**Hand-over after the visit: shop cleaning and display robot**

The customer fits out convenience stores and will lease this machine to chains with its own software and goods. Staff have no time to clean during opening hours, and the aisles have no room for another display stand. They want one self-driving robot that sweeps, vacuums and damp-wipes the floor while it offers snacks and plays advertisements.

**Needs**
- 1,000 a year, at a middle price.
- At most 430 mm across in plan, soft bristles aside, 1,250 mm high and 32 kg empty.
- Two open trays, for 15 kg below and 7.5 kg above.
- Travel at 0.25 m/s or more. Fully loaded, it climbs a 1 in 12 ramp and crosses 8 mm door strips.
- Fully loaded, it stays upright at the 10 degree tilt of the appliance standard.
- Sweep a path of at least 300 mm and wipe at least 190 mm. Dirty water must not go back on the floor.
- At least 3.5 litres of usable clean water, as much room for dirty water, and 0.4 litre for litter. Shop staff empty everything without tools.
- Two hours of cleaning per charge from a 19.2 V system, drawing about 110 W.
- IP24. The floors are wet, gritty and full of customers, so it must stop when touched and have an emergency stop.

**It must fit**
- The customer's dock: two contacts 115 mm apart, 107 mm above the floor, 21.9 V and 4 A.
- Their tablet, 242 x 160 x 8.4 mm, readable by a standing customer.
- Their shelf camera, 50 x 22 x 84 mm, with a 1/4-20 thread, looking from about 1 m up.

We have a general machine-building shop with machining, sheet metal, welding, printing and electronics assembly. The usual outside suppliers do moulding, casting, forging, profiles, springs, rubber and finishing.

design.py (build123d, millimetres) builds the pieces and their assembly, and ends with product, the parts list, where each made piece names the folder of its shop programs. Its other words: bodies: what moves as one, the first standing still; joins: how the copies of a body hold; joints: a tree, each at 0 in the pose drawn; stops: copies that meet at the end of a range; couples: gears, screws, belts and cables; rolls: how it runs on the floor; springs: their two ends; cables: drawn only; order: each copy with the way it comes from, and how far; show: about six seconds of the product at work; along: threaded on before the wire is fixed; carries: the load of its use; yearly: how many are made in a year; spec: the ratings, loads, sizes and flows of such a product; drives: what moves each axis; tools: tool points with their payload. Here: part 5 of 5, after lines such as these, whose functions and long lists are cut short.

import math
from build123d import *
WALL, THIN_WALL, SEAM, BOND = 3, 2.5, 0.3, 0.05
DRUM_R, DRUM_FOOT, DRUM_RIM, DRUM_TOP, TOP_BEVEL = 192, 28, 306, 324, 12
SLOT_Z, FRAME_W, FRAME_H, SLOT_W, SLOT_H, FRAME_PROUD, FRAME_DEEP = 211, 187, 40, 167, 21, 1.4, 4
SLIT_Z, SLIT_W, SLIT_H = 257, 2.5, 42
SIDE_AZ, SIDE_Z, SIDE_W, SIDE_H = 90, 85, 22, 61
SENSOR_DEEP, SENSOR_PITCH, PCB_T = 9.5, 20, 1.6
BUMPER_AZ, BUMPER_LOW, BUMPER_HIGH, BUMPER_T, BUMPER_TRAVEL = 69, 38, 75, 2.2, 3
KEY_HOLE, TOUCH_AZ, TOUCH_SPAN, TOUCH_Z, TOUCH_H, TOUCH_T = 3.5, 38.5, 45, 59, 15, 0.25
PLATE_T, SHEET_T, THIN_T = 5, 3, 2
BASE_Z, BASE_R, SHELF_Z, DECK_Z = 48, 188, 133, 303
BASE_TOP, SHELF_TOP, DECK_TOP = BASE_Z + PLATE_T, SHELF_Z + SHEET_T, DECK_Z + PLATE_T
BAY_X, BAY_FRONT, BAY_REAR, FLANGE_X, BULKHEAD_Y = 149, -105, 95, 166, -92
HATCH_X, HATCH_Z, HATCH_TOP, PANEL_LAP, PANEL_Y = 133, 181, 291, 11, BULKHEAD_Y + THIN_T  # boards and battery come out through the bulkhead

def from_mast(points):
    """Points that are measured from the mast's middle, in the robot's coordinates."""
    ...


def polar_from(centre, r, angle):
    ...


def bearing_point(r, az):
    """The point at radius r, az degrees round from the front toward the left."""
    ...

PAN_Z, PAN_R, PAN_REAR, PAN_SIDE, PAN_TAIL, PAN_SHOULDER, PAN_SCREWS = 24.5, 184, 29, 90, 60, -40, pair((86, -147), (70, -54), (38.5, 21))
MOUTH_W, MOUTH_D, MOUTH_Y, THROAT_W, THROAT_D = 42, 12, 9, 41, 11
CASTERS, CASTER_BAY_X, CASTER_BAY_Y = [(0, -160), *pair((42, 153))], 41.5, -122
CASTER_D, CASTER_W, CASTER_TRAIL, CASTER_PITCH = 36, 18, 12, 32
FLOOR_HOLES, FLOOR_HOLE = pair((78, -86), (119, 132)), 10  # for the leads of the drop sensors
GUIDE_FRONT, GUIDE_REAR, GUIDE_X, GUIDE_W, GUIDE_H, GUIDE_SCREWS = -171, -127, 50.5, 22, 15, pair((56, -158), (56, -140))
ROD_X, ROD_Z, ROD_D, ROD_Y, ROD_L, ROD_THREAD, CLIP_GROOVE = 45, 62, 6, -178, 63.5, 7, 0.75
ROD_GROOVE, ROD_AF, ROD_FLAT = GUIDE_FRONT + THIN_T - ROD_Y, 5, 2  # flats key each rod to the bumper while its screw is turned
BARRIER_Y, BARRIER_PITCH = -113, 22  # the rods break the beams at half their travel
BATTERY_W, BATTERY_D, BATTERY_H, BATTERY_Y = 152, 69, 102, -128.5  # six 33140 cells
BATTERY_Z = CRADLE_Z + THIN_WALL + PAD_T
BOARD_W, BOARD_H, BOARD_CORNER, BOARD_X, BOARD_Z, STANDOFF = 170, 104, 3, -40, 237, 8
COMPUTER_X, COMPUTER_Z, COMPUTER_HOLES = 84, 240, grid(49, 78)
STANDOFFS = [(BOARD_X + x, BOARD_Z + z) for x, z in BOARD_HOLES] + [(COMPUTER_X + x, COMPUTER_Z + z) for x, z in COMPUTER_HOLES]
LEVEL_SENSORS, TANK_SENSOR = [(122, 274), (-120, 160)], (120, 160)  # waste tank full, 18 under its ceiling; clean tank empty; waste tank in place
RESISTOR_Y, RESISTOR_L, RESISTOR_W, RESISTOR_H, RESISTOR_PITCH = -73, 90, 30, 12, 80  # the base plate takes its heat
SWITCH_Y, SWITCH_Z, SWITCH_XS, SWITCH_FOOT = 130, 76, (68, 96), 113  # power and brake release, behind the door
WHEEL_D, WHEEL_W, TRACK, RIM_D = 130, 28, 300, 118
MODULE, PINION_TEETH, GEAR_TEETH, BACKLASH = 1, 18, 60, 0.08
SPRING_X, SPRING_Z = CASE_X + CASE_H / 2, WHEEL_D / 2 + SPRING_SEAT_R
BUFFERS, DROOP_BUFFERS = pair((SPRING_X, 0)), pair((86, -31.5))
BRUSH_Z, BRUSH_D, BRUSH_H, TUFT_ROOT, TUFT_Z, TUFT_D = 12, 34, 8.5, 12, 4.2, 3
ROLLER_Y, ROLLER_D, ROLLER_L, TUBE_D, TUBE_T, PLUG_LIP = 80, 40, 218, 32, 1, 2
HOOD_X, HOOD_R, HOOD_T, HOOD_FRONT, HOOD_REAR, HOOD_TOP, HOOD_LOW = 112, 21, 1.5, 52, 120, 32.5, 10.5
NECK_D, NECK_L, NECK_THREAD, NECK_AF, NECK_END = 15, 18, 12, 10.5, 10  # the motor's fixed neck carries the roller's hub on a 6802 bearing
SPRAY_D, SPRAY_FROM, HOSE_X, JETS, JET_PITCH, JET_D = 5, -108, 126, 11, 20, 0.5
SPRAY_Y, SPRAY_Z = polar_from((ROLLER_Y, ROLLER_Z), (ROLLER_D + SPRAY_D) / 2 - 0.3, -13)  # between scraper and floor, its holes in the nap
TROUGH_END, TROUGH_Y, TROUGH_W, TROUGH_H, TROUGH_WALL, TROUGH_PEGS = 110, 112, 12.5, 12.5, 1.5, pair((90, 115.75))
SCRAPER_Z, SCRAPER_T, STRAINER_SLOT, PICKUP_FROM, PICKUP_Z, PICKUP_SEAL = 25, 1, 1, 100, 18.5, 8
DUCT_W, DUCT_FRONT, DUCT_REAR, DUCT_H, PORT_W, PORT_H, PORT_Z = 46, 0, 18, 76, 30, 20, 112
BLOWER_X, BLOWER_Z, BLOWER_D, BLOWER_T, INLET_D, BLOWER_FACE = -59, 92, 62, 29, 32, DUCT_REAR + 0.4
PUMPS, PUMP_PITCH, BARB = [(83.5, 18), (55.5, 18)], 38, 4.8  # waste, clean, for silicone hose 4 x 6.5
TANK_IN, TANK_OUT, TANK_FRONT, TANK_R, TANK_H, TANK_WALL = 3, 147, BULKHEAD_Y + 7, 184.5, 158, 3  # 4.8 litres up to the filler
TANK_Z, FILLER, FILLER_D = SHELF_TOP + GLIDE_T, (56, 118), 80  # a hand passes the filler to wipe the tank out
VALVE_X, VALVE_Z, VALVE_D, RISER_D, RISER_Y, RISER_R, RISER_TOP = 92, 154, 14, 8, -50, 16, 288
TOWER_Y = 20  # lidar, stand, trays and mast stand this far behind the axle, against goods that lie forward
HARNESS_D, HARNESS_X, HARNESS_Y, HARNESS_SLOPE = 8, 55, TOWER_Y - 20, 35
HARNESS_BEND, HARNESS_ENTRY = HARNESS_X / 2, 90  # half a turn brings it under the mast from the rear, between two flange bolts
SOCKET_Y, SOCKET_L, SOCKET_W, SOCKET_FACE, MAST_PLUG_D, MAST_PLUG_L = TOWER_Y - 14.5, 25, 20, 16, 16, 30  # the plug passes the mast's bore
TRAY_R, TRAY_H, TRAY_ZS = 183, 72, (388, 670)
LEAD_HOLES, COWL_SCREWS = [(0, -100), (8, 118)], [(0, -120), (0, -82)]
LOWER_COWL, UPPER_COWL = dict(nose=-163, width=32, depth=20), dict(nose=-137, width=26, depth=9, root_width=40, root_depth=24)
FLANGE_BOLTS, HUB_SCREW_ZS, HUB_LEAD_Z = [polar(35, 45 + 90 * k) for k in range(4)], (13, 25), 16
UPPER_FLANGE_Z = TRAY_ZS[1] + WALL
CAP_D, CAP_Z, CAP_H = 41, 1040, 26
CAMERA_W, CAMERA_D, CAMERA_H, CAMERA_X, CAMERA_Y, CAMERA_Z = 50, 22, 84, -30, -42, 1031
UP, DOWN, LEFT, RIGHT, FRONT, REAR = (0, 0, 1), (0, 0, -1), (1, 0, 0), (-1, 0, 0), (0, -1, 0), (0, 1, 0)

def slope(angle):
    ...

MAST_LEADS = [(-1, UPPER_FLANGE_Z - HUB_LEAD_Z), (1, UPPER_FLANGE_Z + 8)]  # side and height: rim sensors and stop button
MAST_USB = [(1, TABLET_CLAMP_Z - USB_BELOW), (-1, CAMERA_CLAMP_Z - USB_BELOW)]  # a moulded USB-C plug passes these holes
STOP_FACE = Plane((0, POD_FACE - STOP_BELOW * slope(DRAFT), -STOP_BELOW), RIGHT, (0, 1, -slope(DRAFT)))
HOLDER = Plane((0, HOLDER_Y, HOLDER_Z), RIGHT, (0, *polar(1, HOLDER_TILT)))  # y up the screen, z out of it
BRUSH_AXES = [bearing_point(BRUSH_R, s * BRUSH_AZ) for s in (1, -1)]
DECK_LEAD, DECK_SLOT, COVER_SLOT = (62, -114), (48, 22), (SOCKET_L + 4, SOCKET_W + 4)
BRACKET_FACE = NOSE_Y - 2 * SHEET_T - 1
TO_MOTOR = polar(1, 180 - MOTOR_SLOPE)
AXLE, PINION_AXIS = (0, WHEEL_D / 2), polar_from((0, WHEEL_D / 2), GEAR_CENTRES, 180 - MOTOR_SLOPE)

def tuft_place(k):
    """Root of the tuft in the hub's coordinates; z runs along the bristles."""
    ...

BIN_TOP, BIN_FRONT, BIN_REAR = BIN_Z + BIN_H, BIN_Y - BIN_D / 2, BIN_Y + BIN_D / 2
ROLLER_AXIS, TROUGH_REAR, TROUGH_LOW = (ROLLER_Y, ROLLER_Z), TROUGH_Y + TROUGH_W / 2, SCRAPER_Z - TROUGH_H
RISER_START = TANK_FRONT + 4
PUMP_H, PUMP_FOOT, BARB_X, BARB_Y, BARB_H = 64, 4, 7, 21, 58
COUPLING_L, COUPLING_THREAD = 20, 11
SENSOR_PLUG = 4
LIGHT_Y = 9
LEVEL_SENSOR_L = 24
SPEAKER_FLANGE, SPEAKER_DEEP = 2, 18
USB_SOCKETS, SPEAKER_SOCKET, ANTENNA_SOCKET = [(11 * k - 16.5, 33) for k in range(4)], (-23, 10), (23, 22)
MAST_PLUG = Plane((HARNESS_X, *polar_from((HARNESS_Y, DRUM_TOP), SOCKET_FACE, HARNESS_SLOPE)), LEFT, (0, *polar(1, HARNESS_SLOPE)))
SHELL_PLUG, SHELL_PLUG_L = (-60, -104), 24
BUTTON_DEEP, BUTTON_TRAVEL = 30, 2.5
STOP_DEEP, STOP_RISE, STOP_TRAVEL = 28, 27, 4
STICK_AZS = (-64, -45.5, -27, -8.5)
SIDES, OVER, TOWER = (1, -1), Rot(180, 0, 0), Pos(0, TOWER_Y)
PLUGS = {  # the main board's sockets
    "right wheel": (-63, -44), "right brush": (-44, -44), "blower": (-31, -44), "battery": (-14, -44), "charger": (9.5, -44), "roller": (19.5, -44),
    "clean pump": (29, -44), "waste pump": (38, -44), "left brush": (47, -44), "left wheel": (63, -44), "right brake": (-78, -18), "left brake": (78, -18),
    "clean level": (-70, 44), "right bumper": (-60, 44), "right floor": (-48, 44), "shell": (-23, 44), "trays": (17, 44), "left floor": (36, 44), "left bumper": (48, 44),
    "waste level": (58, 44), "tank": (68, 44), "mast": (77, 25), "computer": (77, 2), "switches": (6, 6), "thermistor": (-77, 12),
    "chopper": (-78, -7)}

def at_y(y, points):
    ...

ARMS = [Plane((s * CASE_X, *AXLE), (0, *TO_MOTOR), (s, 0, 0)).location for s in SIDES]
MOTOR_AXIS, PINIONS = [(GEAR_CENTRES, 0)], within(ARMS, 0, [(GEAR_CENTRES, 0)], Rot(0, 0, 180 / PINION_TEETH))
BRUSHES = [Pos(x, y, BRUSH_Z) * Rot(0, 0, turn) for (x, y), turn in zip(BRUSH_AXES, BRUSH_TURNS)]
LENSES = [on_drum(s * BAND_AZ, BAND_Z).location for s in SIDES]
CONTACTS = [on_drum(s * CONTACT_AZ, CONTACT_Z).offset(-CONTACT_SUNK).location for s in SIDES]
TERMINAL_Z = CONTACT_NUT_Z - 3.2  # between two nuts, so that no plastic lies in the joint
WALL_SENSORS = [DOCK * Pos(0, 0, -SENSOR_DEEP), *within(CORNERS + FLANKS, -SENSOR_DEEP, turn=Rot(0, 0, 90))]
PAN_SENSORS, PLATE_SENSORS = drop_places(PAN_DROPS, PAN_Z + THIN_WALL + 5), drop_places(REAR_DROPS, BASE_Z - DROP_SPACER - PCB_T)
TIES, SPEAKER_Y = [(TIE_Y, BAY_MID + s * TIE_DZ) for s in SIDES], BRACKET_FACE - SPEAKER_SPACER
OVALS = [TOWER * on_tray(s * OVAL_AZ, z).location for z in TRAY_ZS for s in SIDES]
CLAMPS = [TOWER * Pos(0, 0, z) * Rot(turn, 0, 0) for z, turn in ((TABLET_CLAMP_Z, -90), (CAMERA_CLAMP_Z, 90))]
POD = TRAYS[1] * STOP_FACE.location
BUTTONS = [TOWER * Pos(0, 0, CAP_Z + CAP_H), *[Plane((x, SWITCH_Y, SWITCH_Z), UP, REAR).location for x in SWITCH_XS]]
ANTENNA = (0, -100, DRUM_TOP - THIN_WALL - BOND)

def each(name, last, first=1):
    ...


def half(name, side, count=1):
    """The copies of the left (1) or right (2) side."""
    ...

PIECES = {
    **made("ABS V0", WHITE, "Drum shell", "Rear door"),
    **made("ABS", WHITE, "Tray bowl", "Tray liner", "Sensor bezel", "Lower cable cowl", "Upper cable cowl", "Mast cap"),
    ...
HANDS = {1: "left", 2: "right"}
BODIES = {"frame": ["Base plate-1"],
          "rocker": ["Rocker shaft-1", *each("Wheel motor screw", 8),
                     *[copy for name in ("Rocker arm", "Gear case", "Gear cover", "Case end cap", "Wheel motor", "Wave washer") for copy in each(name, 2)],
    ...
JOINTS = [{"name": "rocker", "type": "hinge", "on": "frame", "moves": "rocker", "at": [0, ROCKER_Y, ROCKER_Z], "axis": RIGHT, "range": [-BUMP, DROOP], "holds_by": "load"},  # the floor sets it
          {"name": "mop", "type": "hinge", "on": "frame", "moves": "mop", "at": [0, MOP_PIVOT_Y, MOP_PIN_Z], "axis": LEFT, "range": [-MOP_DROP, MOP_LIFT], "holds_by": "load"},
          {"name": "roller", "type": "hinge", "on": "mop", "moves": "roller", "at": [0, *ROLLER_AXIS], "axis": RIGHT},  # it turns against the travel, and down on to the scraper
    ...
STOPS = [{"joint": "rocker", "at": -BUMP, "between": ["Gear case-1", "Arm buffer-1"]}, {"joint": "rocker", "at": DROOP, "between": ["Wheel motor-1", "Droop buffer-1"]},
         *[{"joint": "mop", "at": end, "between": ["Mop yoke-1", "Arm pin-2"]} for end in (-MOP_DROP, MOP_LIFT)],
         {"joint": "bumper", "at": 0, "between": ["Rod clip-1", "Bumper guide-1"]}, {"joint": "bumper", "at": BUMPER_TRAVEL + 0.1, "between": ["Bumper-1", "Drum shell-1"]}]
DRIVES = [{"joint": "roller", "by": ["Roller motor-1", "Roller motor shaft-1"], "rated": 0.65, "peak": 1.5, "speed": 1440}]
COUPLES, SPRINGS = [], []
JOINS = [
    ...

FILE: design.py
    *[[bag, "Tray liner-1", "rests"] for bag in ["Biscuit bag-1", *each("Snack pack", len(STICK_AZS))]],
    *[[bag, "Tray liner-2", "rests"] for bag in ["Popcorn bag-1", "Crisp bag-1"]],
    ["Slot window-1", "Slot frame-1", "glue"], ["Bumper strip-1", "Bumper-1", "glue"], ["Antenna-1", "Top cover-1", "glue"], ["Tank divider-1", "Shelf-1", "weld"],
    ["Deck grommet-1", "Deck-1", "snap"], ["Shell plug-1", "Deck-1", "glue"], ["Battery pad-1", "Battery cradle-1", "glue"],
    ["Battery strap-1", "Battery-1", "tie"], ["Battery strap-1", "Battery cradle-1", "tie"],  # it closes on itself by hook and loop
    ["Duct gasket-1", "Suction duct-1", "glue"], ["Blower gasket-1", "Blower-1", "glue"],
    ["Dust bin-1", "Base plate-1", "rests"], ["Bin lid-1", "Dust bin-1", "press"], ["Filter-1", "Dust bin-1", "rests"],  # the bin is a drawer that the door holds in
    ["Pickup tube-1", "Drive plate-1", "glue"], ["Spray bar-1", "Drive plate-1", "glue"], ["Spray bar-1", "Roller hood-1", "glue"], ["Spray plug-1", "Spray bar-1", "press"],
    ["Trough-1", "Idle cap-1", "glue"], ["Pickup bush-1", "Trough-1", "press"], ["Scraper-1", "Trough-1", "rests"], ["Riser-1", "Tank valve-1", "press"],
    ["Idle dowel-1", "Idle cap-1", "press"], ["Idle bearing outer ring-1", "Idle plug-1", "press"],
    ["Hub bearing inner ring-1", "Roller motor-1", "press"], ["Hub bearing outer ring-1", "Roller hub-1", "press"], ["Hub seal-1", "Roller hub-1", "press"],
    ["Hub O-ring-1", "Roller hub-1", "press"], ["Hub O-ring-1", "Roller tube-1", "press"],  # the tube pulls off the O-ring with the drawer
    ["Roller sleeve-1", "Roller tube-1", "glue"], ["Drive plug-1", "Roller tube-1", "glue"], ["Idle plug-1", "Roller tube-1", "glue"],
]

for k, hand in HANDS.items():
    x, tank, lens = SIDES[k - 1] * TRACK / 2, ("Waste tank-1", "Clean tank-1")[k - 1], f"{hand.capitalize()} status lens-1"
    BODIES[f"{hand} wheel"] = [*[f"{name}-{k}" for name in ("Wheel axle", "Wheel gear", "Wheel hub", "Tyre", "Hub washer", "Hub screw")], *half("Key", k, 2),
                               *half("Wheel bearing inner ring", k, 2), *half("Axle spacer", k, 2)]
    BODIES[f"{hand} pinion"] = [f"{name}-{k}" for name in ("Wheel motor shaft", "Pinion", "Pinion set screw")]
    BODIES[f"{hand} brush"] = [*[f"{name}-{k}" for name in ("Brush motor shaft", "Brush hub", "Brush screw")], *half("Bristle tuft", k, 3)]
    JOINTS += [{"name": f"{hand} wheel", "type": "hinge", "on": "rocker", "moves": f"{hand} wheel", "at": [x, *AXLE], "axis": LEFT},
               {"name": f"{hand} pinion", "type": "hinge", "on": "rocker", "moves": f"{hand} pinion", "at": list(PINIONS[k - 1].position), "axis": LEFT},
               {"name": f"{hand} brush", "type": "hinge", "on": "frame", "moves": f"{hand} brush", "at": [*BRUSH_AXES[k - 1], BRUSH_Z], "axis": (DOWN, UP)[k - 1]}]
    COUPLES += [{"follows": f"{hand} pinion", "drive": f"{hand} wheel", "ratio": -GEAR_TEETH / PINION_TEETH, "between": [f"Pinion-{k}", f"Wheel gear-{k}"]}]
    DRIVES += [{"joint": f"{hand} wheel", "by": [f"Wheel motor-{k}", f"Wheel motor shaft-{k}"], "rated": 4.4, "peak": 6, "speed": 265, "brake": True},
               {"joint": f"{hand} brush", "by": [f"Brush motor-{k}", f"Brush motor shaft-{k}"], "rated": 0.18, "peak": 0.5, "speed": 960}]
    SPRINGS += [{"copy": f"Bumper spring-{k}", "from": ["bumper", [SIDES[k - 1] * ROD_X, ROD_Y + ROD_GROOVE + 0.7, ROD_Z]], "to": ["frame", [SIDES[k - 1] * ROD_X, GUIDE_REAR - THIN_T, ROD_Z]]},
                {"copy": f"Wheel spring-{k}", "from": ["rocker", [*BUFFERS[k - 1], SPRING_Z]], "to": ["frame", [*BUFFERS[k - 1], SHELF_Z]]}]
    JOINS += [*[[copy, f"Gear case-{k}", "press"] for copy in [*half("Case dowel", k, 2), f"Case end cap-{k}", f"Wheel bearing outer ring-{2 * k - 1}"]],
              *[[tuft, f"Brush hub-{k}", "glue"] for tuft in half("Bristle tuft", k, 3)],
              *[[tank, f"Tank glide-{n}", "rests"] for n in (k, k + 2)],  # a drawer, caught by its foot in the shelf
              [f"Arm bush-{k}", f"Pivot block-{k}", "press"], [f"Droop buffer-{k}", "Base plate-1", "glue"], [f"Wheel bearing inner ring-{2 * k - 1}", f"Wheel axle-{k}", "press"],
              [f"Tyre-{k}", f"Wheel hub-{k}", "overmould"], [f"Dust ring-{k}", "Chassis pan-1", "glue"],
              [f"Cap magnet-{k}", "Idle cap-1", "glue"], [f"Cap magnet-{k}", "Idle plate-1", "magnet"],  # the mop's drawer pulls out by hand
              *[[f"Handle nut-{n}", tank, "crimp"] for n in (k, k + 2)], [f"Tank breather-{k}", tank, "snap"],
              [f"Tank valve-{k}", tank, "snap"], [f"Filler plug-{k}", tank, "press"], [f"Status light-{k}", lens, "glue"], [f"Contact stud-{k}", f"Charging plate-{k}", "weld"]]
for k, ((x, y), name) in enumerate(zip(CASTERS, ("front", "left", "right")), 1):
    BODIES[f"{name} caster fork"], BODIES[f"{name} caster wheel"] = [f"Caster fork-{k}"], [f"Caster wheel-{k}"]
    JOINTS += [{"name": f"{name} caster swivel", "type": "hinge", "on": "frame", "moves": f"{name} caster fork", "at": [x, y, BASE_Z], "axis": UP},
               {"name": f"{name} caster wheel", "type": "hinge", "on": f"{name} caster fork", "moves": f"{name} caster wheel", "at": [x, y + CASTER_TRAIL, CASTER_D / 2], "axis": LEFT}]


# ---------------------------------------------------------------- order of assembly
def step(copies, way=None, travel=30):
    return {"put": [copies] if isinstance(copies, str) else copies, **({"from": list(way), "travel": travel} if way else {})}


def group(name, *steps):
    return {"group": name, "steps": list(steps)}


def out_of(place, sign=1):
    return [round(sign * v, 6) for v in Plane(place).z_dir]


def rings(name, k):
    return [f"{name} inner ring-{k}", f"{name} outer ring-{k}"]


def wheel_module(k):
    hand, out, inward, key_way = HANDS[k], out_of(ARMS[k - 1]), out_of(ARMS[k - 1], -1), (0, *TO_MOTOR)
    return [
        group(f"{hand} motor", step([f"Wheel motor-{k}", f"Wheel motor shaft-{k}"]), step(f"Pinion-{k}", out), step(f"Pinion set screw-{k}", Plane(PINIONS[k - 1]).x_dir, 12)),
        group(f"{hand} axle", step(f"Wheel axle-{k}"), step(f"Key-{2 * k - 1}", key_way, 10), step(f"Wheel gear-{k}", out, 60), step(f"Axle spacer-{2 * k - 1}", out, 40)),
        group(f"{hand} wheel", step(f"Wheel hub-{k}"), {"put": [f"Tyre-{k}"], "in_place": "poured"}),  # it is moulded over the hub
        group(f"{hand} module", step(f"Gear case-{k}"), step(half("Case dowel", k, 2), out, 20), step(rings("Wheel bearing", 2 * k - 1), out, 40), step(f"@{hand} motor", inward, 40),
              step(half("Wheel motor screw", k, 4), out, 40), step(f"@{hand} axle", out, 40), step(f"Case end cap-{k}", inward, 20),
              step(rings("Wheel bearing", 2 * k), out, 40), step(f"Wave washer-{k}", out),
              step(f"Gear cover-{k}", out, 45), step(half("Case screw", k, 2), out, 50), step(f"Axle spacer-{2 * k}", out), step(f"Key-{2 * k}", key_way, 100)),
        step(f"@{hand} module", out, 190), step(half("Module screw", k, 2), out, 80), step(f"@{hand} wheel", out, 60), step(f"Hub washer-{k}", out, 25), step(f"Hub screw-{k}", out, 35)]


def sensor_in(window, sensor, k, place):
    inward = out_of(place, -1)
    return [step(window, inward, 20), step(sensor, inward, 20), step(half("Sensor screw", k, 2), inward, 20)]


def tray(k, plugs=(), nuts=()):
    return [group(f"bowl {k}", step(f"Tray bowl-{k}"), *plugs, step(f"Tray spider-{k}", UP, 80),
                  *[s for n in (2 * k - 1, 2 * k) for s in (step(f"Sensor bezel-{n}", out_of(OVALS[n - 1]), 20), step(f"Rim sensor-{n}", out_of(OVALS[n - 1]), 20))]),
            step(f"@bowl {k}", UP, 700), step(half("Flange bolt", k, 4), UP, 80), *nuts, step(f"Tray liner-{k}", UP, 700), step(half("Tray screw", k, 6), DOWN, 20)]


def clamp(k, fitting):
    out, back = out_of(CLAMPS[k - 1]), out_of(CLAMPS[k - 1], -1)
    return [step(f"Tapped saddle-{k}", out), step(f"Clamp saddle-{k}", back), step(half("Clamp screw", k, 2), back, 50), step(f"USB bush-{k}", out, 15),
            step(fitting, out), step(half("Fitting screw", k, 2), out, 40)]


RISER_STEP = {"put": ["Riser-1"], "path": [[0, 12, 0], [FILLER[0] - VALVE_X, FILLER[1] - FILLER_D / 2 - RISER_START - 8, 0], [0, 0, 160]]}  # through the filler
ORDER = [
    step("Base plate-1"), step(each("Bin guide", 2), UP), step(each("Bin guide screw", 4), UP), step(each("Pillar", 4), UP), step(each("Pillar screw", 4), DOWN), step(each("Floor grommet", 4), UP),
    step(each("Caster skid", 3), DOWN), step(each("Skid screw", 6), UP), step(each("Bumper guide", 2), UP), step(each("Guide screw", 4), UP), step(each("Droop buffer", 2), UP),
    *[group(f"{hand} block", step(f"Pivot block-{k}"), step(f"Arm bush-{k}", out_of(ARMS[k - 1], -1), 20)) for k, hand in HANDS.items()],
    group("rocker", step("Rocker shaft-1"), step("Rocker arm-1", LEFT), step("Rocker arm-2", RIGHT), step("@left block", LEFT), step("@right block", RIGHT)),
    step("@rocker", DOWN, 130), step(each("Block screw", 4), UP, 90),
    *[step([f"Caster plate-{k}", f"Caster fork-{k}", f"Caster wheel-{k}"], DOWN, 50) for k in (1, 2, 3)],
    step(each("Caster washer", 12), DOWN, 50), step(each("Caster screw", 12), DOWN, 50),
    step(each("Drop sensor spacer", 4), DOWN), step(each("Drop sensor", 6, 5), DOWN), step(each("Drop sensor screw", 4), DOWN),
    step(each("Light barrier", 2), UP), step(each("Barrier screw", 4), UP), step(each("Bumper spring", 2), UP), step(each("Bumper rod", 2), FRONT, 80), step(each("Rod clip", 2), UP, 20),
    step("Suction duct-1", UP, 80), step(each("Duct screw", 2), UP, 90), step("Duct gasket-1", REAR),
    step("Blower pad-1", UP), step("Blower-1", UP, 80), step(each("Blower screw", 2), DOWN), step("Blower gasket-1", REAR),
    group("roller hub", step("Roller hub-1"), step(rings("Hub bearing", 1), LEFT), step("Hub seal-1", LEFT), step("Hub O-ring-1", RIGHT)),
    group("mop unit", step(["Roller motor-1", "Roller motor shaft-1"]), step("@roller hub", LEFT), step("Drive plate-1", LEFT), step("Roller motor nut-1", LEFT), step("Pickup tube-1", LEFT),
          step("Roller hood-1", RIGHT, 130), step("Idle plate-1", RIGHT), step(each("End plate screw", 2), LEFT), step(each("End plate screw", 4, 3), RIGHT),
          step("Spray bar-1", LEFT, 260), step("Spray plug-1", RIGHT), step("Mop yoke-1", FRONT), step(each("Yoke screw", 3), FRONT),
          step(each("Mop hanger", 2), UP), step(each("Arm pin", 2), LEFT), step(each("Arm pin", 4, 3), RIGHT), step(each("Pin clip", 4), DOWN)),
    step("@mop unit", DOWN, 60), step(each("Hanger washer", 4), DOWN, 50), step(each("Hanger screw", 4), DOWN, 50),
    *[group(f"{hand} brush", step(f"Brush hub-{k}"), *[step(f"Bristle tuft-{3 * k + n - 2}", out_of(BRUSHES[k - 1] * tuft_place(n).location), 12) for n in range(3)]) for k, hand in HANDS.items()],
    group("pan", step("Chassis pan-1"), *[step([f"Brush motor-{k}", f"Brush motor shaft-{k}"], UP, 40) for k in HANDS], step(each("Brush motor screw", 6), DOWN), step(each("Dust ring", 2), DOWN),
          step(each("Drop sensor", 4), UP), step(each("Sensor screw", 18, 11), UP), step("Nozzle skirt-1", DOWN), step(each("Skirt screw", 4), DOWN)),
    step("@pan", DOWN, 100), step(each("Pan screw", len(PAN_SCREWS)), DOWN, 50), step("@left brush", DOWN), step("@right brush", DOWN), step(each("Brush screw", 2), DOWN),
    step("Brake resistor-1", UP), step(each("Resistor screw", 2), UP), *wheel_module(1), *wheel_module(2), step(each("Wheel spring", 2), UP),
    step(["Waste pump-1", "Clean pump-1"], UP, 90), step(each("Pump screw", 4), UP, 90),
    step("Battery cradle-1", UP, 90), step(each("Cradle screw", 4), UP, 90), step("Battery pad-1", UP, 70),
    step("Switch bracket-1", UP, 50), step(each("Switch bracket screw", 2), UP, 50),
    *[step([f"Push switch body-{k}", f"Push switch button-{k}"], REAR, 60) for k in (2, 3)], {"put": each("Push switch nut", 3, 2), "path": [[0, -38, 0], [0, 0, 70]]},
    group("bulkhead", step("Bulkhead-1"), step(each("Bulkhead nut", 2), RIGHT), step(each("Bulkhead nut", 4, 3), LEFT), step(each("Panel nut", 4), FRONT),
          step([*each("Tank coupling", 2), "Level sensor-2", "Tank sensor-1"], REAR), step([*each("Coupling nut", 2), *each("Level sensor nut", 3, 2)], FRONT)),
    *[group(f"{hand} wall", step(f"Bay wall-{k}"), step([f"Wall nut-{k}", f"Wall nut-{k + 2}"], UP), step([f"Wall nut-{k + 4}", f"Wall nut-{k + 6}"], DOWN)) for k, hand in HANDS.items()],
    group("tank bay", step("Shelf-1"), step("Tank divider-1", UP), step(each("Arm buffer", 2), DOWN), step(each("Tank glide", 4), UP), step("@left wall", UP), step("@right wall", UP), step(each("Shelf screw", 4), DOWN),
          step("@bulkhead", UP, 180), step(each("Bulkhead screw", 2), LEFT), step(each("Bulkhead screw", 4, 3), RIGHT)),
    step("@tank bay", UP, 80), step(each("Pillar head screw", 4), UP, 180),
    group("boards", step("Board panel-1"), step([*each("Standoff", len(STANDOFFS)), "Level sensor-1"], REAR), step("Level sensor nut-1", FRONT),
          step(["Main board-1", "Computer-1"], FRONT), step(each("Board screw", len(STANDOFFS)), FRONT)),
    group("sensor head", step("Sensor bracket-1"), step(["Depth camera-1", *each("Speaker spacer", 4)], FRONT), step(each("Depth camera screw", 2), REAR),
          step("Speaker-1", FRONT), step(each("Speaker screw", 4), FRONT)),
    group("deck", step("Deck-1"), step(["Lidar base-1", "Lidar window-1"], UP), step(["Deck grommet-1", "Mast socket-1", "Shell plug-1", *each("Stand post", 4)], UP),
          step([*each("Lidar screw", 3), *each("Socket screw", 2), *each("Post foot screw", 4)], DOWN)),
    step("@deck", UP), step(each("Deck screw", 4), UP), step("@sensor head", FRONT, 60), step(each("Bracket screw", 2), UP),
    {"put": ["Battery-1"], "path": [[0, 0, 15], [0, 15, 0], [0, 0, 72], [0, 320, 0]]}, {"put": ["Battery strap-1"], "in_place": "tied"},  # it is changed the same way, with door, tanks and panel out
    step("@boards", REAR, 300), step(each("Panel screw", 4), REAR, 280),  # every lead is plugged from the front, before the shell goes on
    *[group(f"{hand} contact", step(f"Charging plate-{k}"), step(f"Contact stud-{k}", out_of(CONTACTS[k - 1], -1))) for k, hand in HANDS.items()],
    group("shell", step("Drum shell-1"), step("Slot frame-1", FRONT, 40), step("Slot window-1", REAR), step("Slit membrane-1", REAR),
          *[step(f"Touch strip-{k}", (*bearing_point(1, s * TOUCH_AZ), 0)) for k, s in enumerate(SIDES, 1)],
          *[s for k, (window, sensor) in enumerate(zip(["Dock window-1", *each("Corner window", 2), *each("Side window", 2)], ["Dock receiver-1", *each("Range sensor", 4)]), 1)
            for s in sensor_in(window, sensor, k, WALL_SENSORS[k - 1])],
          *[s for k, hand in HANDS.items() for s in (
              step(f"{hand.capitalize()} status lens-1", out_of(LENSES[k - 1], -1)), step(f"Status light-{k}", out_of(LENSES[k - 1], -1)), step(f"@{hand} contact", out_of(CONTACTS[k - 1])),
              *[step(copy, out_of(CONTACTS[k - 1], -1)) for copy in (f"Contact nut-{k}", f"Ring terminal-{k}", f"Contact nut-{k + 2}")])]),
    step("@shell", UP, 380), step(each("Shell screw", 4), UP),
    step("Bumper-1", FRONT, 140), step(each("Bumper screw", 2), FRONT), step("Bumper strip-1", FRONT, 130),
    group("top", step("Top cover-1"), step([*each("Post seal", 4), "Lidar seal-1", "Socket seal-1"], UP), step("Antenna-1", DOWN, 50)), step("@top", UP, 120), step(each("Cover screw", 4), UP),
    group("stop", step("Stop pod-1"), step(["Emergency stop body-1", "Emergency stop button-1"], STOP_FACE.z_dir, 40),
          {"put": ["Emergency stop nut-1"], "path": [list(STOP_FACE.z_dir * -28), [0, 0, 40]]}),
    group("cap", step("Mast cap-1"), step(["Push switch body-1", "Push switch button-1"], UP, 45), step("Push switch nut-1", DOWN, 40)),
    group("tower", step("Stand plate-1"), step("Mast flange-1", UP), step("Mast-1", UP, 40), step(each("Mast screw", 2), REAR), *tray(1),
          step("Lower cable cowl-1", DOWN, 90), step(each("Lower cowl screw", 2), DOWN, 40)),
    step("@tower", UP, 70), step(each("Post head screw", 4), UP, 100), step(each("Blanking plug", 4), UP, 70), step("Mast plug-1", MAST_PLUG.z_dir, 12),
    step("Biscuit bag-1", UP, 700),  # the shop bends it in between the trays
    step("Mast flange-2", UP, 420), step(each("Mast screw", 4, 3), REAR), step("Lead bush-1", FRONT, 15), step("Lead bush-2", REAR, 15),
    *tray(2, [step(each("Blanking plug", 12, 9), DOWN)], [step(each("Flange nut", 4), DOWN)]), step(each("Blanking plug", 8, 5), UP, 70),
    {"put": ["Upper cable cowl-1"], "path": [[0, 0, -6], [0, -190, 0]]}, {"put": each("Upper cowl screw", 2), "path": [[0, 0, -22], [0, -130, 0]]},
    {"put": ["@stop"], "path": [[0, 0, -10], [0, 100, 0]]}, {"put": each("Pod screw", 2), "path": [[0, 0, -50], [0, 60, 0]]},
    step("@cap", UP, 40), step("Cap screw-1", RIGHT), *clamp(2, "Camera bracket-1"), step("Shelf camera-1", UP), step("Camera screw-1", DOWN), *clamp(1, "Tablet bracket-1"),
    step("Tablet back-1", HOLDER.z_dir), step(each("Holder screw", 4), HOLDER.z_dir), step("Tablet-1", HOLDER.z_dir), step("Tablet frame-1", HOLDER.z_dir),
    step(each("Tablet frame screw", 4), -HOLDER.z_dir),
    # What is washed comes out by hand: the mop's drawer to the right, bin and tanks by the rear door.
    group("roller", step("Roller tube-1"), step("Roller sleeve-1", LEFT, 220), step("Drive plug-1", LEFT, 120), step("Idle plug-1", RIGHT), step(rings("Idle bearing", 1), RIGHT)),
    group("drawer", step("Idle cap-1"), step(["Idle dowel-1", *each("Cap magnet", 2)], LEFT), step("Trough-1", LEFT), step("Pickup bush-1", LEFT), step("@roller", LEFT), step("Scraper-1", UP)),
    step("@drawer", RIGHT, 320),
    group("bin", step("Dust bin-1"), step(["Filter-1", "Filter seal-1"], UP, 80), step("Bin lid-1", UP)), step("@bin", REAR, 200),
    *[s for k, tank, riser in ((1, "Waste tank-1", [RISER_STEP]), (2, "Clean tank-1", [])) for s in (
        group(f"tank {k}", step(tank), step(f"Tank valve-{k}", FRONT), *riser, step([f"Filler plug-{k}", f"Tank breather-{k}"], UP), step([f"Handle nut-{k}", f"Handle nut-{k + 2}"], UP),
              step(f"Tank handle-{k}", UP), step([f"Handle screw-{k}", f"Handle screw-{k + 2}"], UP)),
        {**step(f"@tank {k}", REAR, 300), "turn": {"at": [0, TANK_FRONT, VALVE_Z], "axis": LEFT, "angle": 0.7}})],  # its rear is lifted over the catch
    group("door", step("Rear door-1"), step(each("Door magnet", 4), FRONT)), step("@door", REAR, 100),
    step(each("Snack pack", len(STICK_AZS)), UP, 70), step("Popcorn bag-1", UP, 70), step("Crisp bag-1", UP, 70),
]


# ---------------------------------------------------------------- cables and hoses
def cable(d, *points, finish="black rubber", last=("frame", 1), ends=None):
    """A lead through points of the frame; its last points may lie on another body, and its ends may have set directions."""
    ways = [(Vector(after) - Vector(before)).normalized() for before, after in zip([points[0], *points[:-1]], [*points[1:], points[-1]])]
    ways[0], ways[-1] = ends or (ways[0], ways[-1])
    body, count = last
    bodies = ["frame"] * (len(points) - count) + [body] * count
    return {"d": d, "finish": finish, "through": [[body, [round(v, 1) for v in point], [round(v, 3) for v in way]] for body, point, way in zip(bodies, points, ways)]}


def plug(name):
    x, z = PLUGS[name]
    return [(BOARD_X + x, PANEL_Y - STANDOFF - out, BOARD_Z + z) for out in (PCB_T + 6, 22)]


def hand_of(s, *points):
    return [(s * x, y, z) for x, y, z in points]


def spot(place, x, y, z):
    return tuple((place * Pos(x, y, z)).position)


def lane(s, x, y):
    """Down beside the battery, ahead of the shelf."""
    return hand_of(s, (x - 20, y - 4, 192), (x, y, 166), (x, y, 134))


def computer_socket(x, z, height):
    return [(COMPUTER_X + x, PANEL_Y - STANDOFF - out, COMPUTER_Z + z) for out in (PCB_T + height, 26)]


def sensor_lead(x, z):
    return [(x, -126, z + 16), (x, -121, z + 2), (x, PANEL_Y - LEVEL_SENSOR_L, z)]


def out_of_mast(side, z):
    return [(0, side * y, z) for y in (8, 15, 24)]


def through_deck(x):
    return [(x, DECK_LEAD[1] - 4, DECK_Z - 10), (x, DECK_LEAD[1], DECK_TOP - 1), (x, DECK_LEAD[1] + 16, DECK_TOP + 7)]


def tray_leads(z):
    """From the cowl up through bowl and spider, and under the liner to each rim sensor."""
    return [cable(2.5, *from_mast([(8.5, -82, z - 7), (3, -96, z - 4), (0, -100, z + 4), (0, -104, z + 10),
                                   *hand_of(s, (30, -140, z + 11), (70, -158, z + 11), (84, -153, z + 14), (87.5, -151.5, z + 19.5))])) for s in SIDES]


SENSOR_BACKS = [spot(place, 0, 0, -PCB_T - SENSOR_PLUG) for place in WALL_SENSORS]
USB = [computer_socket(x, z, 12) for x, z in USB_SOCKETS]
BARB_Z, BRANCH_Z, HOSE, HOSE_D = BASE_TOP + BARB_H, 630, "white rubber", 6.5
COUPLING_Y, STOP_LEAD_Z = BULKHEAD_Y + THIN_T - COUPLING_L, MAST_LEADS[1][1]
WASTE_BARBS, CLEAN_BARBS = ([(x + BARB_X, y + s * BARB_Y, BARB_Z) for s in (-1, 1)] for x, y in PUMPS)
AT_SOCKET = (HARNESS_X, SOCKET_Y - SOCKET_L / 2, DECK_TOP + 6)
SHELL_IN, SHELL_OUT = ((SHELL_PLUG[0], SHELL_PLUG[1] + s * 15, DECK_TOP + 5) for s in SIDES)
SWITCH_WAY = [*plug("switches"), (30, -138, 216), *lane(1, 112, -123), (110, -98, 121), (103, -55, 121), (99, 30, 121), (96, 62, 98)]
SHELL_TRUNK = [SHELL_OUT, (-60, -138, 313), (-60, -158, 296), (-62, -164, 250)]
LIGHT_WAYS = [[(-54, -158, 298), (0, -168, 292)], [(-62, -155, 299)]]
HARNESS_Z = TRAY_ZS[0] - LOWER_COWL["depth"] + THIN_WALL + HARNESS_D / 2  # it lies on the cowl's floor
HARNESS_TURN = [spot(MAST_PLUG.location, 0, 0, MAST_PLUG_L), (HARNESS_X, TOWER_Y + HARNESS_BEND, DRUM_TOP + (TOWER_Y + HARNESS_BEND - HARNESS_Y) * slope(HARNESS_SLOPE)),
                *[(*polar_from((HARNESS_BEND, TOWER_Y + HARNESS_BEND), HARNESS_BEND, 30 * k), HARNESS_Z - below) for k, below in enumerate((9, 4, 1, 0, 0, 0), 1)]]
HARNESS = [*HARNESS_TURN, *from_mast([*[(0, *polar_from((HARNESS_BEND, HARNESS_Z + HARNESS_BEND), HARNESS_BEND, angle)) for angle in (240, 210, 180)], (0, 0, 420), (0, 0, BRANCH_Z)])]

# Rails. Battery: 19.2 V, XT60 plug, 20 A fuse and a gauge; charged at 21.9 V and 4 A from the two plates through a diode ("battery", "charger", "thermistor").
# Switched 19.2 V, 3 A fuse: from the power button ("switches"); it feeds the converter and the stop relays' coils.
# Drive 19.2 V, 9 A, 15 A peak: precharged, then through two 16 A relays in series. Each coil runs through one contact of the emergency stop ("mast") and an output
# of the controller, which reads the voltage between the relays and behind them.
# Pushed by hand, the wheel motors feed the drive rail: from 24.6 V a chopper that this rail itself powers puts a 10 ohm resistor across it ("chopper").
# Its 2.4 A brake harder than the tyres grip, so the rail stays under 25 V; a suppressor takes the spikes.
# 5 V, 5 A: step-down converter, for computer, lidar, cameras, tablet, sensors and lights. 3.3 V, 0.3 A: regulator, for the controller.
# Wheel motors: a DRV8313 bridge with a shunt each, 2.5 A peak, and three Hall inputs ("left wheel", "right wheel").
# Wheel brakes, 0.2 A each ("left brake", "right brake"): open only while the controller's output is on and the emergency stop is out,
# or, to push the robot by hand, while the brake release behind the door is in ("switches").
# Roller (4 A peak, on a 10 A plug), brushes (1 A), pumps (0.5 A, the clean one in pulses): a fuse, a MOSFET, a diode and a shunt each. Blower (2.5 A): a fuse, speed output and pulse input.
# Range and rim sensors: one channel each of an I2C switch ("shell", "trays"). Six drop sensors: an input each ("left floor", "right floor").
# Level sensors, tank sensor ("tank": no waste tank, no pumping), dock receiver and pause button: an input each. Status lights: a MOSFET ("shell").
# Bumper: on each side the light barrier ("left bumper", "right bumper") and the touch strip ("shell") pull one input low.
# Computer ("computer"): a USB port each for depth camera, lidar, shelf camera and tablet, which takes its 5 V from "mast"; its own sockets for loudspeaker and antenna.
# All leads of the shell part at the shell plug, and all of the tower at the mast plug.
# Each lead to the board panel has a loop of slack, so that the panel can be drawn back for service; the loops aren't drawn
CABLES = [
    cable(6, *plug("battery"), (-40, -134, 200), (20, -136, 204), (40, BATTERY_Y - 16, 196), (40, BATTERY_Y - 16, BATTERY_Z + BATTERY_H + 6), finish="red rubber"),
    cable(2, *plug("thermistor"), (-90, -132, 226), (-40, -142, 204), (24, -146, 200), (34, BATTERY_Y - 16, 192), (34, BATTERY_Y - 16, BATTERY_Z + BATTERY_H + 6)),
    cable(3.5, *SWITCH_WAY, (SWITCH_XS[1], 84, 79), spot(BUTTONS[2], 0, 0, -BUTTON_DEEP - 5)),
    cable(2.5, *SWITCH_WAY, (80, 74, 84), (SWITCH_XS[0], 86, 77), spot(BUTTONS[1], 0, 0, -BUTTON_DEEP - 5)),
    cable(4, *plug("roller"), (30, -126, 194), *lane(1, 107, -118), (102, -96, 127), (99, -55, 127), (100, 30, 127), (124, 64, 118), (143, 80, 84), (147, 81, 44), (138, ROLLER_Y, 24),
          (HOOD_X + NECK_END, *ROLLER_AXIS), last=("mop", 2)),
    cable(3, *plug("waste pump"), (40, -122, 190), *lane(1, 102, -123), (98, -96, 112), (84, -50, 108), (81, -12, 102), (77, -1, 84), (78, 7.1, 74)),
    cable(3, *plug("clean pump"), (40, -130, 190), *lane(1, 102, -127), (98, -98, 106), (76, -62, 108), (54, -20, 108), (51, -4, 90), (52, 6.3, 74)),
    cable(4, *plug("blower"), *lane(-1, 107, -118), (-102, -92, 126), (-82, -55, 126), (-64, -32, 114), (BLOWER_X, BLOWER_FACE - BLOWER_T, 108)),
    cable(3.5, *plug("chopper"), (-116, -124, 206), *lane(-1, 112, -119)[1:], (-104, -104, 108), (-88, -78, 84), (-66, -78, 62), (6 - RESISTOR_PITCH / 2, RESISTOR_Y - 8, BASE_TOP + 7)),
    cable(2.5, *plug("clean level"), (-120, -122, 250), *sensor_lead(*LEVEL_SENSORS[1])),
    cable(2.5, *plug("tank"), (60, -134, 262), (114, -126, 220), *sensor_lead(*TANK_SENSOR)),
    cable(2.5, *plug("waste level"), (44, -132, 282), (104, -130, 286), *at_y(-121, LEVEL_SENSORS[:1]), *at_y(PANEL_Y + THIN_T - LEVEL_SENSOR_L, LEVEL_SENSORS[:1])),
    cable(4, *plug("computer"), (54, -122, 222), (78, -120, 207), (COMPUTER_X, -114, 205), (COMPUTER_X, PANEL_Y - STANDOFF - PCB_T - 7, 205)),
    cable(4, *USB[0], (48, -130, 250), (12, -130, 218), (0, -138, SLOT_Z), (0, BRACKET_FACE, SLOT_Z)),
    cable(3.5, *USB[1], *through_deck(60), *from_mast([(40, -70, 313), (25, -45, 313), (18, -30, 313)])),
    *[cable(3.5, *port, *through_deck(x), *from_mast([(x, -56, 313), (x - 13, -35, 313)]), AT_SOCKET) for port, x in zip(USB[2:], (75, 79))],
    cable(2.5, *computer_socket(*SPEAKER_SOCKET, 6), (14, -134, SLIT_Z), (0, -143, SLIT_Z), (0, SPEAKER_Y + SPEAKER_DEEP, SLIT_Z)),
    cable(1.2, *computer_socket(*ANTENNA_SOCKET, 2), (80, -128, 284), *through_deck(57)[:2], (46, -104, 318), (22.5, -100, ANTENNA[2] - 0.6)),
    cable(4, *plug("mast"), (54, -126, 280), *through_deck(70), *from_mast([(70, -58, 313), (60, -38, 313)]), AT_SOCKET),
    cable(4, *plug("trays"), (30, -130, 278), *through_deck(65), *from_mast([(50, -66, 314), (52, -40, 314)]), AT_SOCKET),
    *[cable(4, *plug(name), *way, *through_deck(x), (20, y, 313), (-40, y + 2, 313), SHELL_IN) for name, way, x, y in (("shell", [(0, -136, 280)], 46, -82), ("charger", [(20, -136, 250)], 51, -77))],
    cable(5, *SHELL_TRUNK, (-56, -168, 195), (-24, -166, 150), (-4, -167, 141), SENSOR_BACKS[0]),
    cable(HARNESS_D, *HARNESS),
    cable(3, *HARNESS_TURN, *from_mast([(0, 12, 373), (4, -20, 375), (7, -60, 375), (8.5, -82, TRAY_ZS[0] - 7)])), *tray_leads(TRAY_ZS[0]),
    cable(3, *from_mast([(0, 0, BRANCH_Z), (0, -3, 650), (0, -12, UPPER_FLANGE_Z - HUB_LEAD_Z), (0, -26, UPPER_FLANGE_Z - HUB_LEAD_Z), (6, -60, 661), (8.5, -82, TRAY_ZS[1] - 7)])), *tray_leads(TRAY_ZS[1]),
    cable(3.5, *from_mast([(0, 0, BRANCH_Z), (-4, -5, 664), *out_of_mast(*MAST_LEADS[1]), (8, 50, STOP_LEAD_Z), (8, 109, STOP_LEAD_Z + 2), (*LEAD_HOLES[1], 675), (*LEAD_HOLES[1], 664),
          (2, 128, 652)]), spot(POD, 0, 0, -STOP_DEEP)),
    cable(2.5, *from_mast([(0, 0, BRANCH_Z), (5, -3, 660), (6, -2, 1000), (4.75, 0, CAP_Z + CAP_H - BUTTON_DEEP - 5)])),
    cable(3.5, *from_mast([(0, 0, BRANCH_Z), (5, 3, 660), (3, -5, 900), *out_of_mast(*MAST_USB[0]), (0, 58, 918), spot(HOLDER.location, 0, -56, -12), spot(HOLDER.location, 0, -56, WALL)])),
    cable(3.5, *from_mast([(0, 0, BRANCH_Z), (-5, 3, 660), (-3, 5, 984), *out_of_mast(*MAST_USB[1]), (-14, -38, 1000), (-42, -36, 998), (-62, -36, 1012), (-67, -40, 1036),
          (CAMERA_X - CAMERA_W / 2, CAMERA_Y, CAMERA_Z + 12)])),
    # Four silicone hoses; each end is pushed over its barb and held by a tie that isn't drawn
    cable(HOSE_D, WASTE_BARBS[1], (104, 68, 110), (140, 86, 100), (155, 96, 62), (150, 105, 30), (HOSE_X, TROUGH_Y, PICKUP_Z), finish=HOSE, last=("mop", 2), ends=(REAR, RIGHT)),
    cable(HOSE_D, CLEAN_BARBS[1], (78, 70, 112), (120, 90, 102), (145, 94, 76), (146, 100, 52), (HOSE_X, SPRAY_Y, SPRAY_Z), finish=HOSE, last=("mop", 1), ends=(REAR, RIGHT)),
    cable(HOSE_D, WASTE_BARBS[0], (91, -60, 115), (VALVE_X, COUPLING_Y, VALVE_Z - 40), (VALVE_X, COUPLING_Y - 20, VALVE_Z - 20), (VALVE_X, COUPLING_Y, VALVE_Z), finish=HOSE, ends=(FRONT, REAR)),
    cable(HOSE_D, CLEAN_BARBS[0], (38, -34, 122), (-30, -56, 126), (-82, -70, 119), (-VALVE_X, COUPLING_Y, VALVE_Z - 40), (-VALVE_X, COUPLING_Y - 20, VALVE_Z - 20), (-VALVE_X, COUPLING_Y, VALVE_Z),
          finish=HOSE, ends=(FRONT, REAR)),
]

for k, hand in HANDS.items():
    s = SIDES[k - 1]
    floor_lead, floor_hole = [*plug(f"{hand} floor"), (s * 70, -138, 236), *lane(s, 112, -127)], hand_of(s, (*FLOOR_HOLES[0], 58), (*FLOOR_HOLES[0], 45))
    inner, outer, rear = (spot(place, 0, -6, -PCB_T / 2) for place in (PAN_SENSORS + PLATE_SENSORS)[k - 1::2])
    CABLES += [
        cable(5, *plug(f"{hand} wheel"), *lane(s, 101, -117)[k - 1:], *hand_of(s, (99, -92, 121), (76, -66, 118), (44, -46, 118), (28, -36, 112), (26, -35.3, 99.5)), last=("rocker", 1)),
        cable(2.5, *plug(f"{hand} brake"), *lane(s, 107, -123)[k - 1:], *hand_of(s, (102, -94, 116), (70, -72, 112), (26, -56, 114), (12, -40, 112), (10, -35.3, 99.5)), last=("rocker", 1)),
        cable(3, *plug(f"{hand} brush"), *lane(s, 107, -128), *hand_of(s, (106, -122, 110), (105.7, -117.4, 82.5))),
        cable(2, *plug(f"{hand} bumper"), (s * 66, -134, 230), *lane(s, 102, -132), *hand_of(s, (98, -130, 108), (85, -116, 94), (83, -114, 72), (74, -116, 62), (62, -115, 62), (ROD_X + 7.5, BARRIER_Y, 62))),
        cable(2.5, *floor_lead, *hand_of(s, (108, -108, 108), (86, -88, 80)), *floor_hole),
        cable(2, *floor_hole[1:], *hand_of(s, (76, -94, 39), (62, -140, 38)), inner),
        cable(2, *floor_hole[1:], *hand_of(s, (82, -94, 39), (94, -97.5, 39), (106, -97.2, 39), (124, -98, 37)), outer),
        cable(2, *floor_lead, *hand_of(s, (112, -98, 126), (103, -55, 126), (103, 20, 126), (110, 52, 110), (114, 104, 72), (*FLOOR_HOLES[2], 58), (*FLOOR_HOLES[2], 46), (117, 139, 43),
                                       (106, 144, 38), (90, 145, 33.5)), rear),
        cable(2, *SHELL_TRUNK[:2], *LIGHT_WAYS[k - 1], *hand_of(s, (72, -156, 292), (112, -124, 290)), spot(LENSES[k - 1], 0, LIGHT_Y, -WALL - 2.8)),
        cable(3, SHELL_TRUNK[3], (-56, -168, 195), (s * 54, -172, 172), (s * 56, -175, 145), spot(CONTACTS[k - 1], 0, 18.3, TERMINAL_Z - 2.4), finish=("red rubber", "black rubber")[k - 1]),
        cable(3, SENSOR_BACKS[0], *hand_of(s, (8, -167, 140), (66, -168, 132), (104, -144, 122), (120, -124, 111)), SENSOR_BACKS[k]),
        cable(2, SENSOR_BACKS[k], *hand_of(s, (126, -117, 104), (160, -84, 98), (171, -30, 90), (170, -5, SIDE_Z)), SENSOR_BACKS[k + 2]),
        cable(1, SENSOR_BACKS[k], *hand_of(s, (117, -126, 105), (102, -144, 96), (74, -168, 84), (58, -175, 68), (54.5, -178, 62.5), (*bearing_point(DRUM_R - 1.2, TOUCH_AZ - TOUCH_SPAN / 2 + 0.6), 62))),
    ]

CLEANING = {"left brush": 1440, "right brush": 1440, "roller": 2160}
product = {
    "name": "Shop cleaning and display robot",
    "yearly": 1000,
    "pieces": PIECES,
    "bodies": BODIES,
    "joins": JOINS,
    "joints": JOINTS,
    "stops": STOPS,
    "couples": COUPLES,
    "drives": DRIVES,
    "springs": SPRINGS,
    "cables": CABLES,
    "order": ORDER,
    "rolls": {"along": FRONT, "wheels": [["left wheel", "Tyre-1"], ["right wheel", "Tyre-2"], *[[f"{name} caster wheel", f"Caster wheel-{k}"] for k, name in enumerate(("front", "left", "right"), 1)]]},
    "tools": [{"on": f"Tray liner-{k}", "at": [0, TOWER_Y, z + TRAY_H], "payload_kg": kg} for k, (z, kg) in enumerate(zip(TRAY_ZS, (15, 7.5)), 1)],
    "carries": [{"on": ["Tray liner-1"], "newtons": 147}, {"on": ["Tray liner-2"], "newtons": 74}],
    "show": [{"light": True, "seconds": 0.4},
             {"move": {"roll": 450, **CLEANING}, "seconds": 2, "steady": True},
             {"move": {"bumper": BUMPER_TRAVEL}, "seconds": 0.3},
             {"move": {"bumper": 0, "front caster swivel": 180, "left caster swivel": 180, "right caster swivel": -180}, "seconds": 0.6},
             {"move": {"roll": 0, **{joint: 2 * turn for joint, turn in CLEANING.items()}}, "seconds": 2, "steady": True},
             {"move": {"front caster swivel": 0, "left caster swivel": 0, "right caster swivel": 0}, "seconds": 0.6}],
    "spec": {"size": [None, None, CAMERA_Z + CAMERA_H], "grams": 27500, "volts": 19.2, "watts": 110, "ip": 24, "run_hours": 2,
             "flows": [{"of": "air", "bar": -0.04, "in": [0, MOUTH_Y, PAN_Z], "out": [0, BIN_FRONT + 20, PORT_Z], "bore": 10},
                       {"of": "water", "bar": 0.5, "in": [HOSE_X - 1, TROUGH_Y, PICKUP_Z], "out": [PICKUP_FROM + 1, TROUGH_Y, PICKUP_Z], "bore": 3.5}]},
}
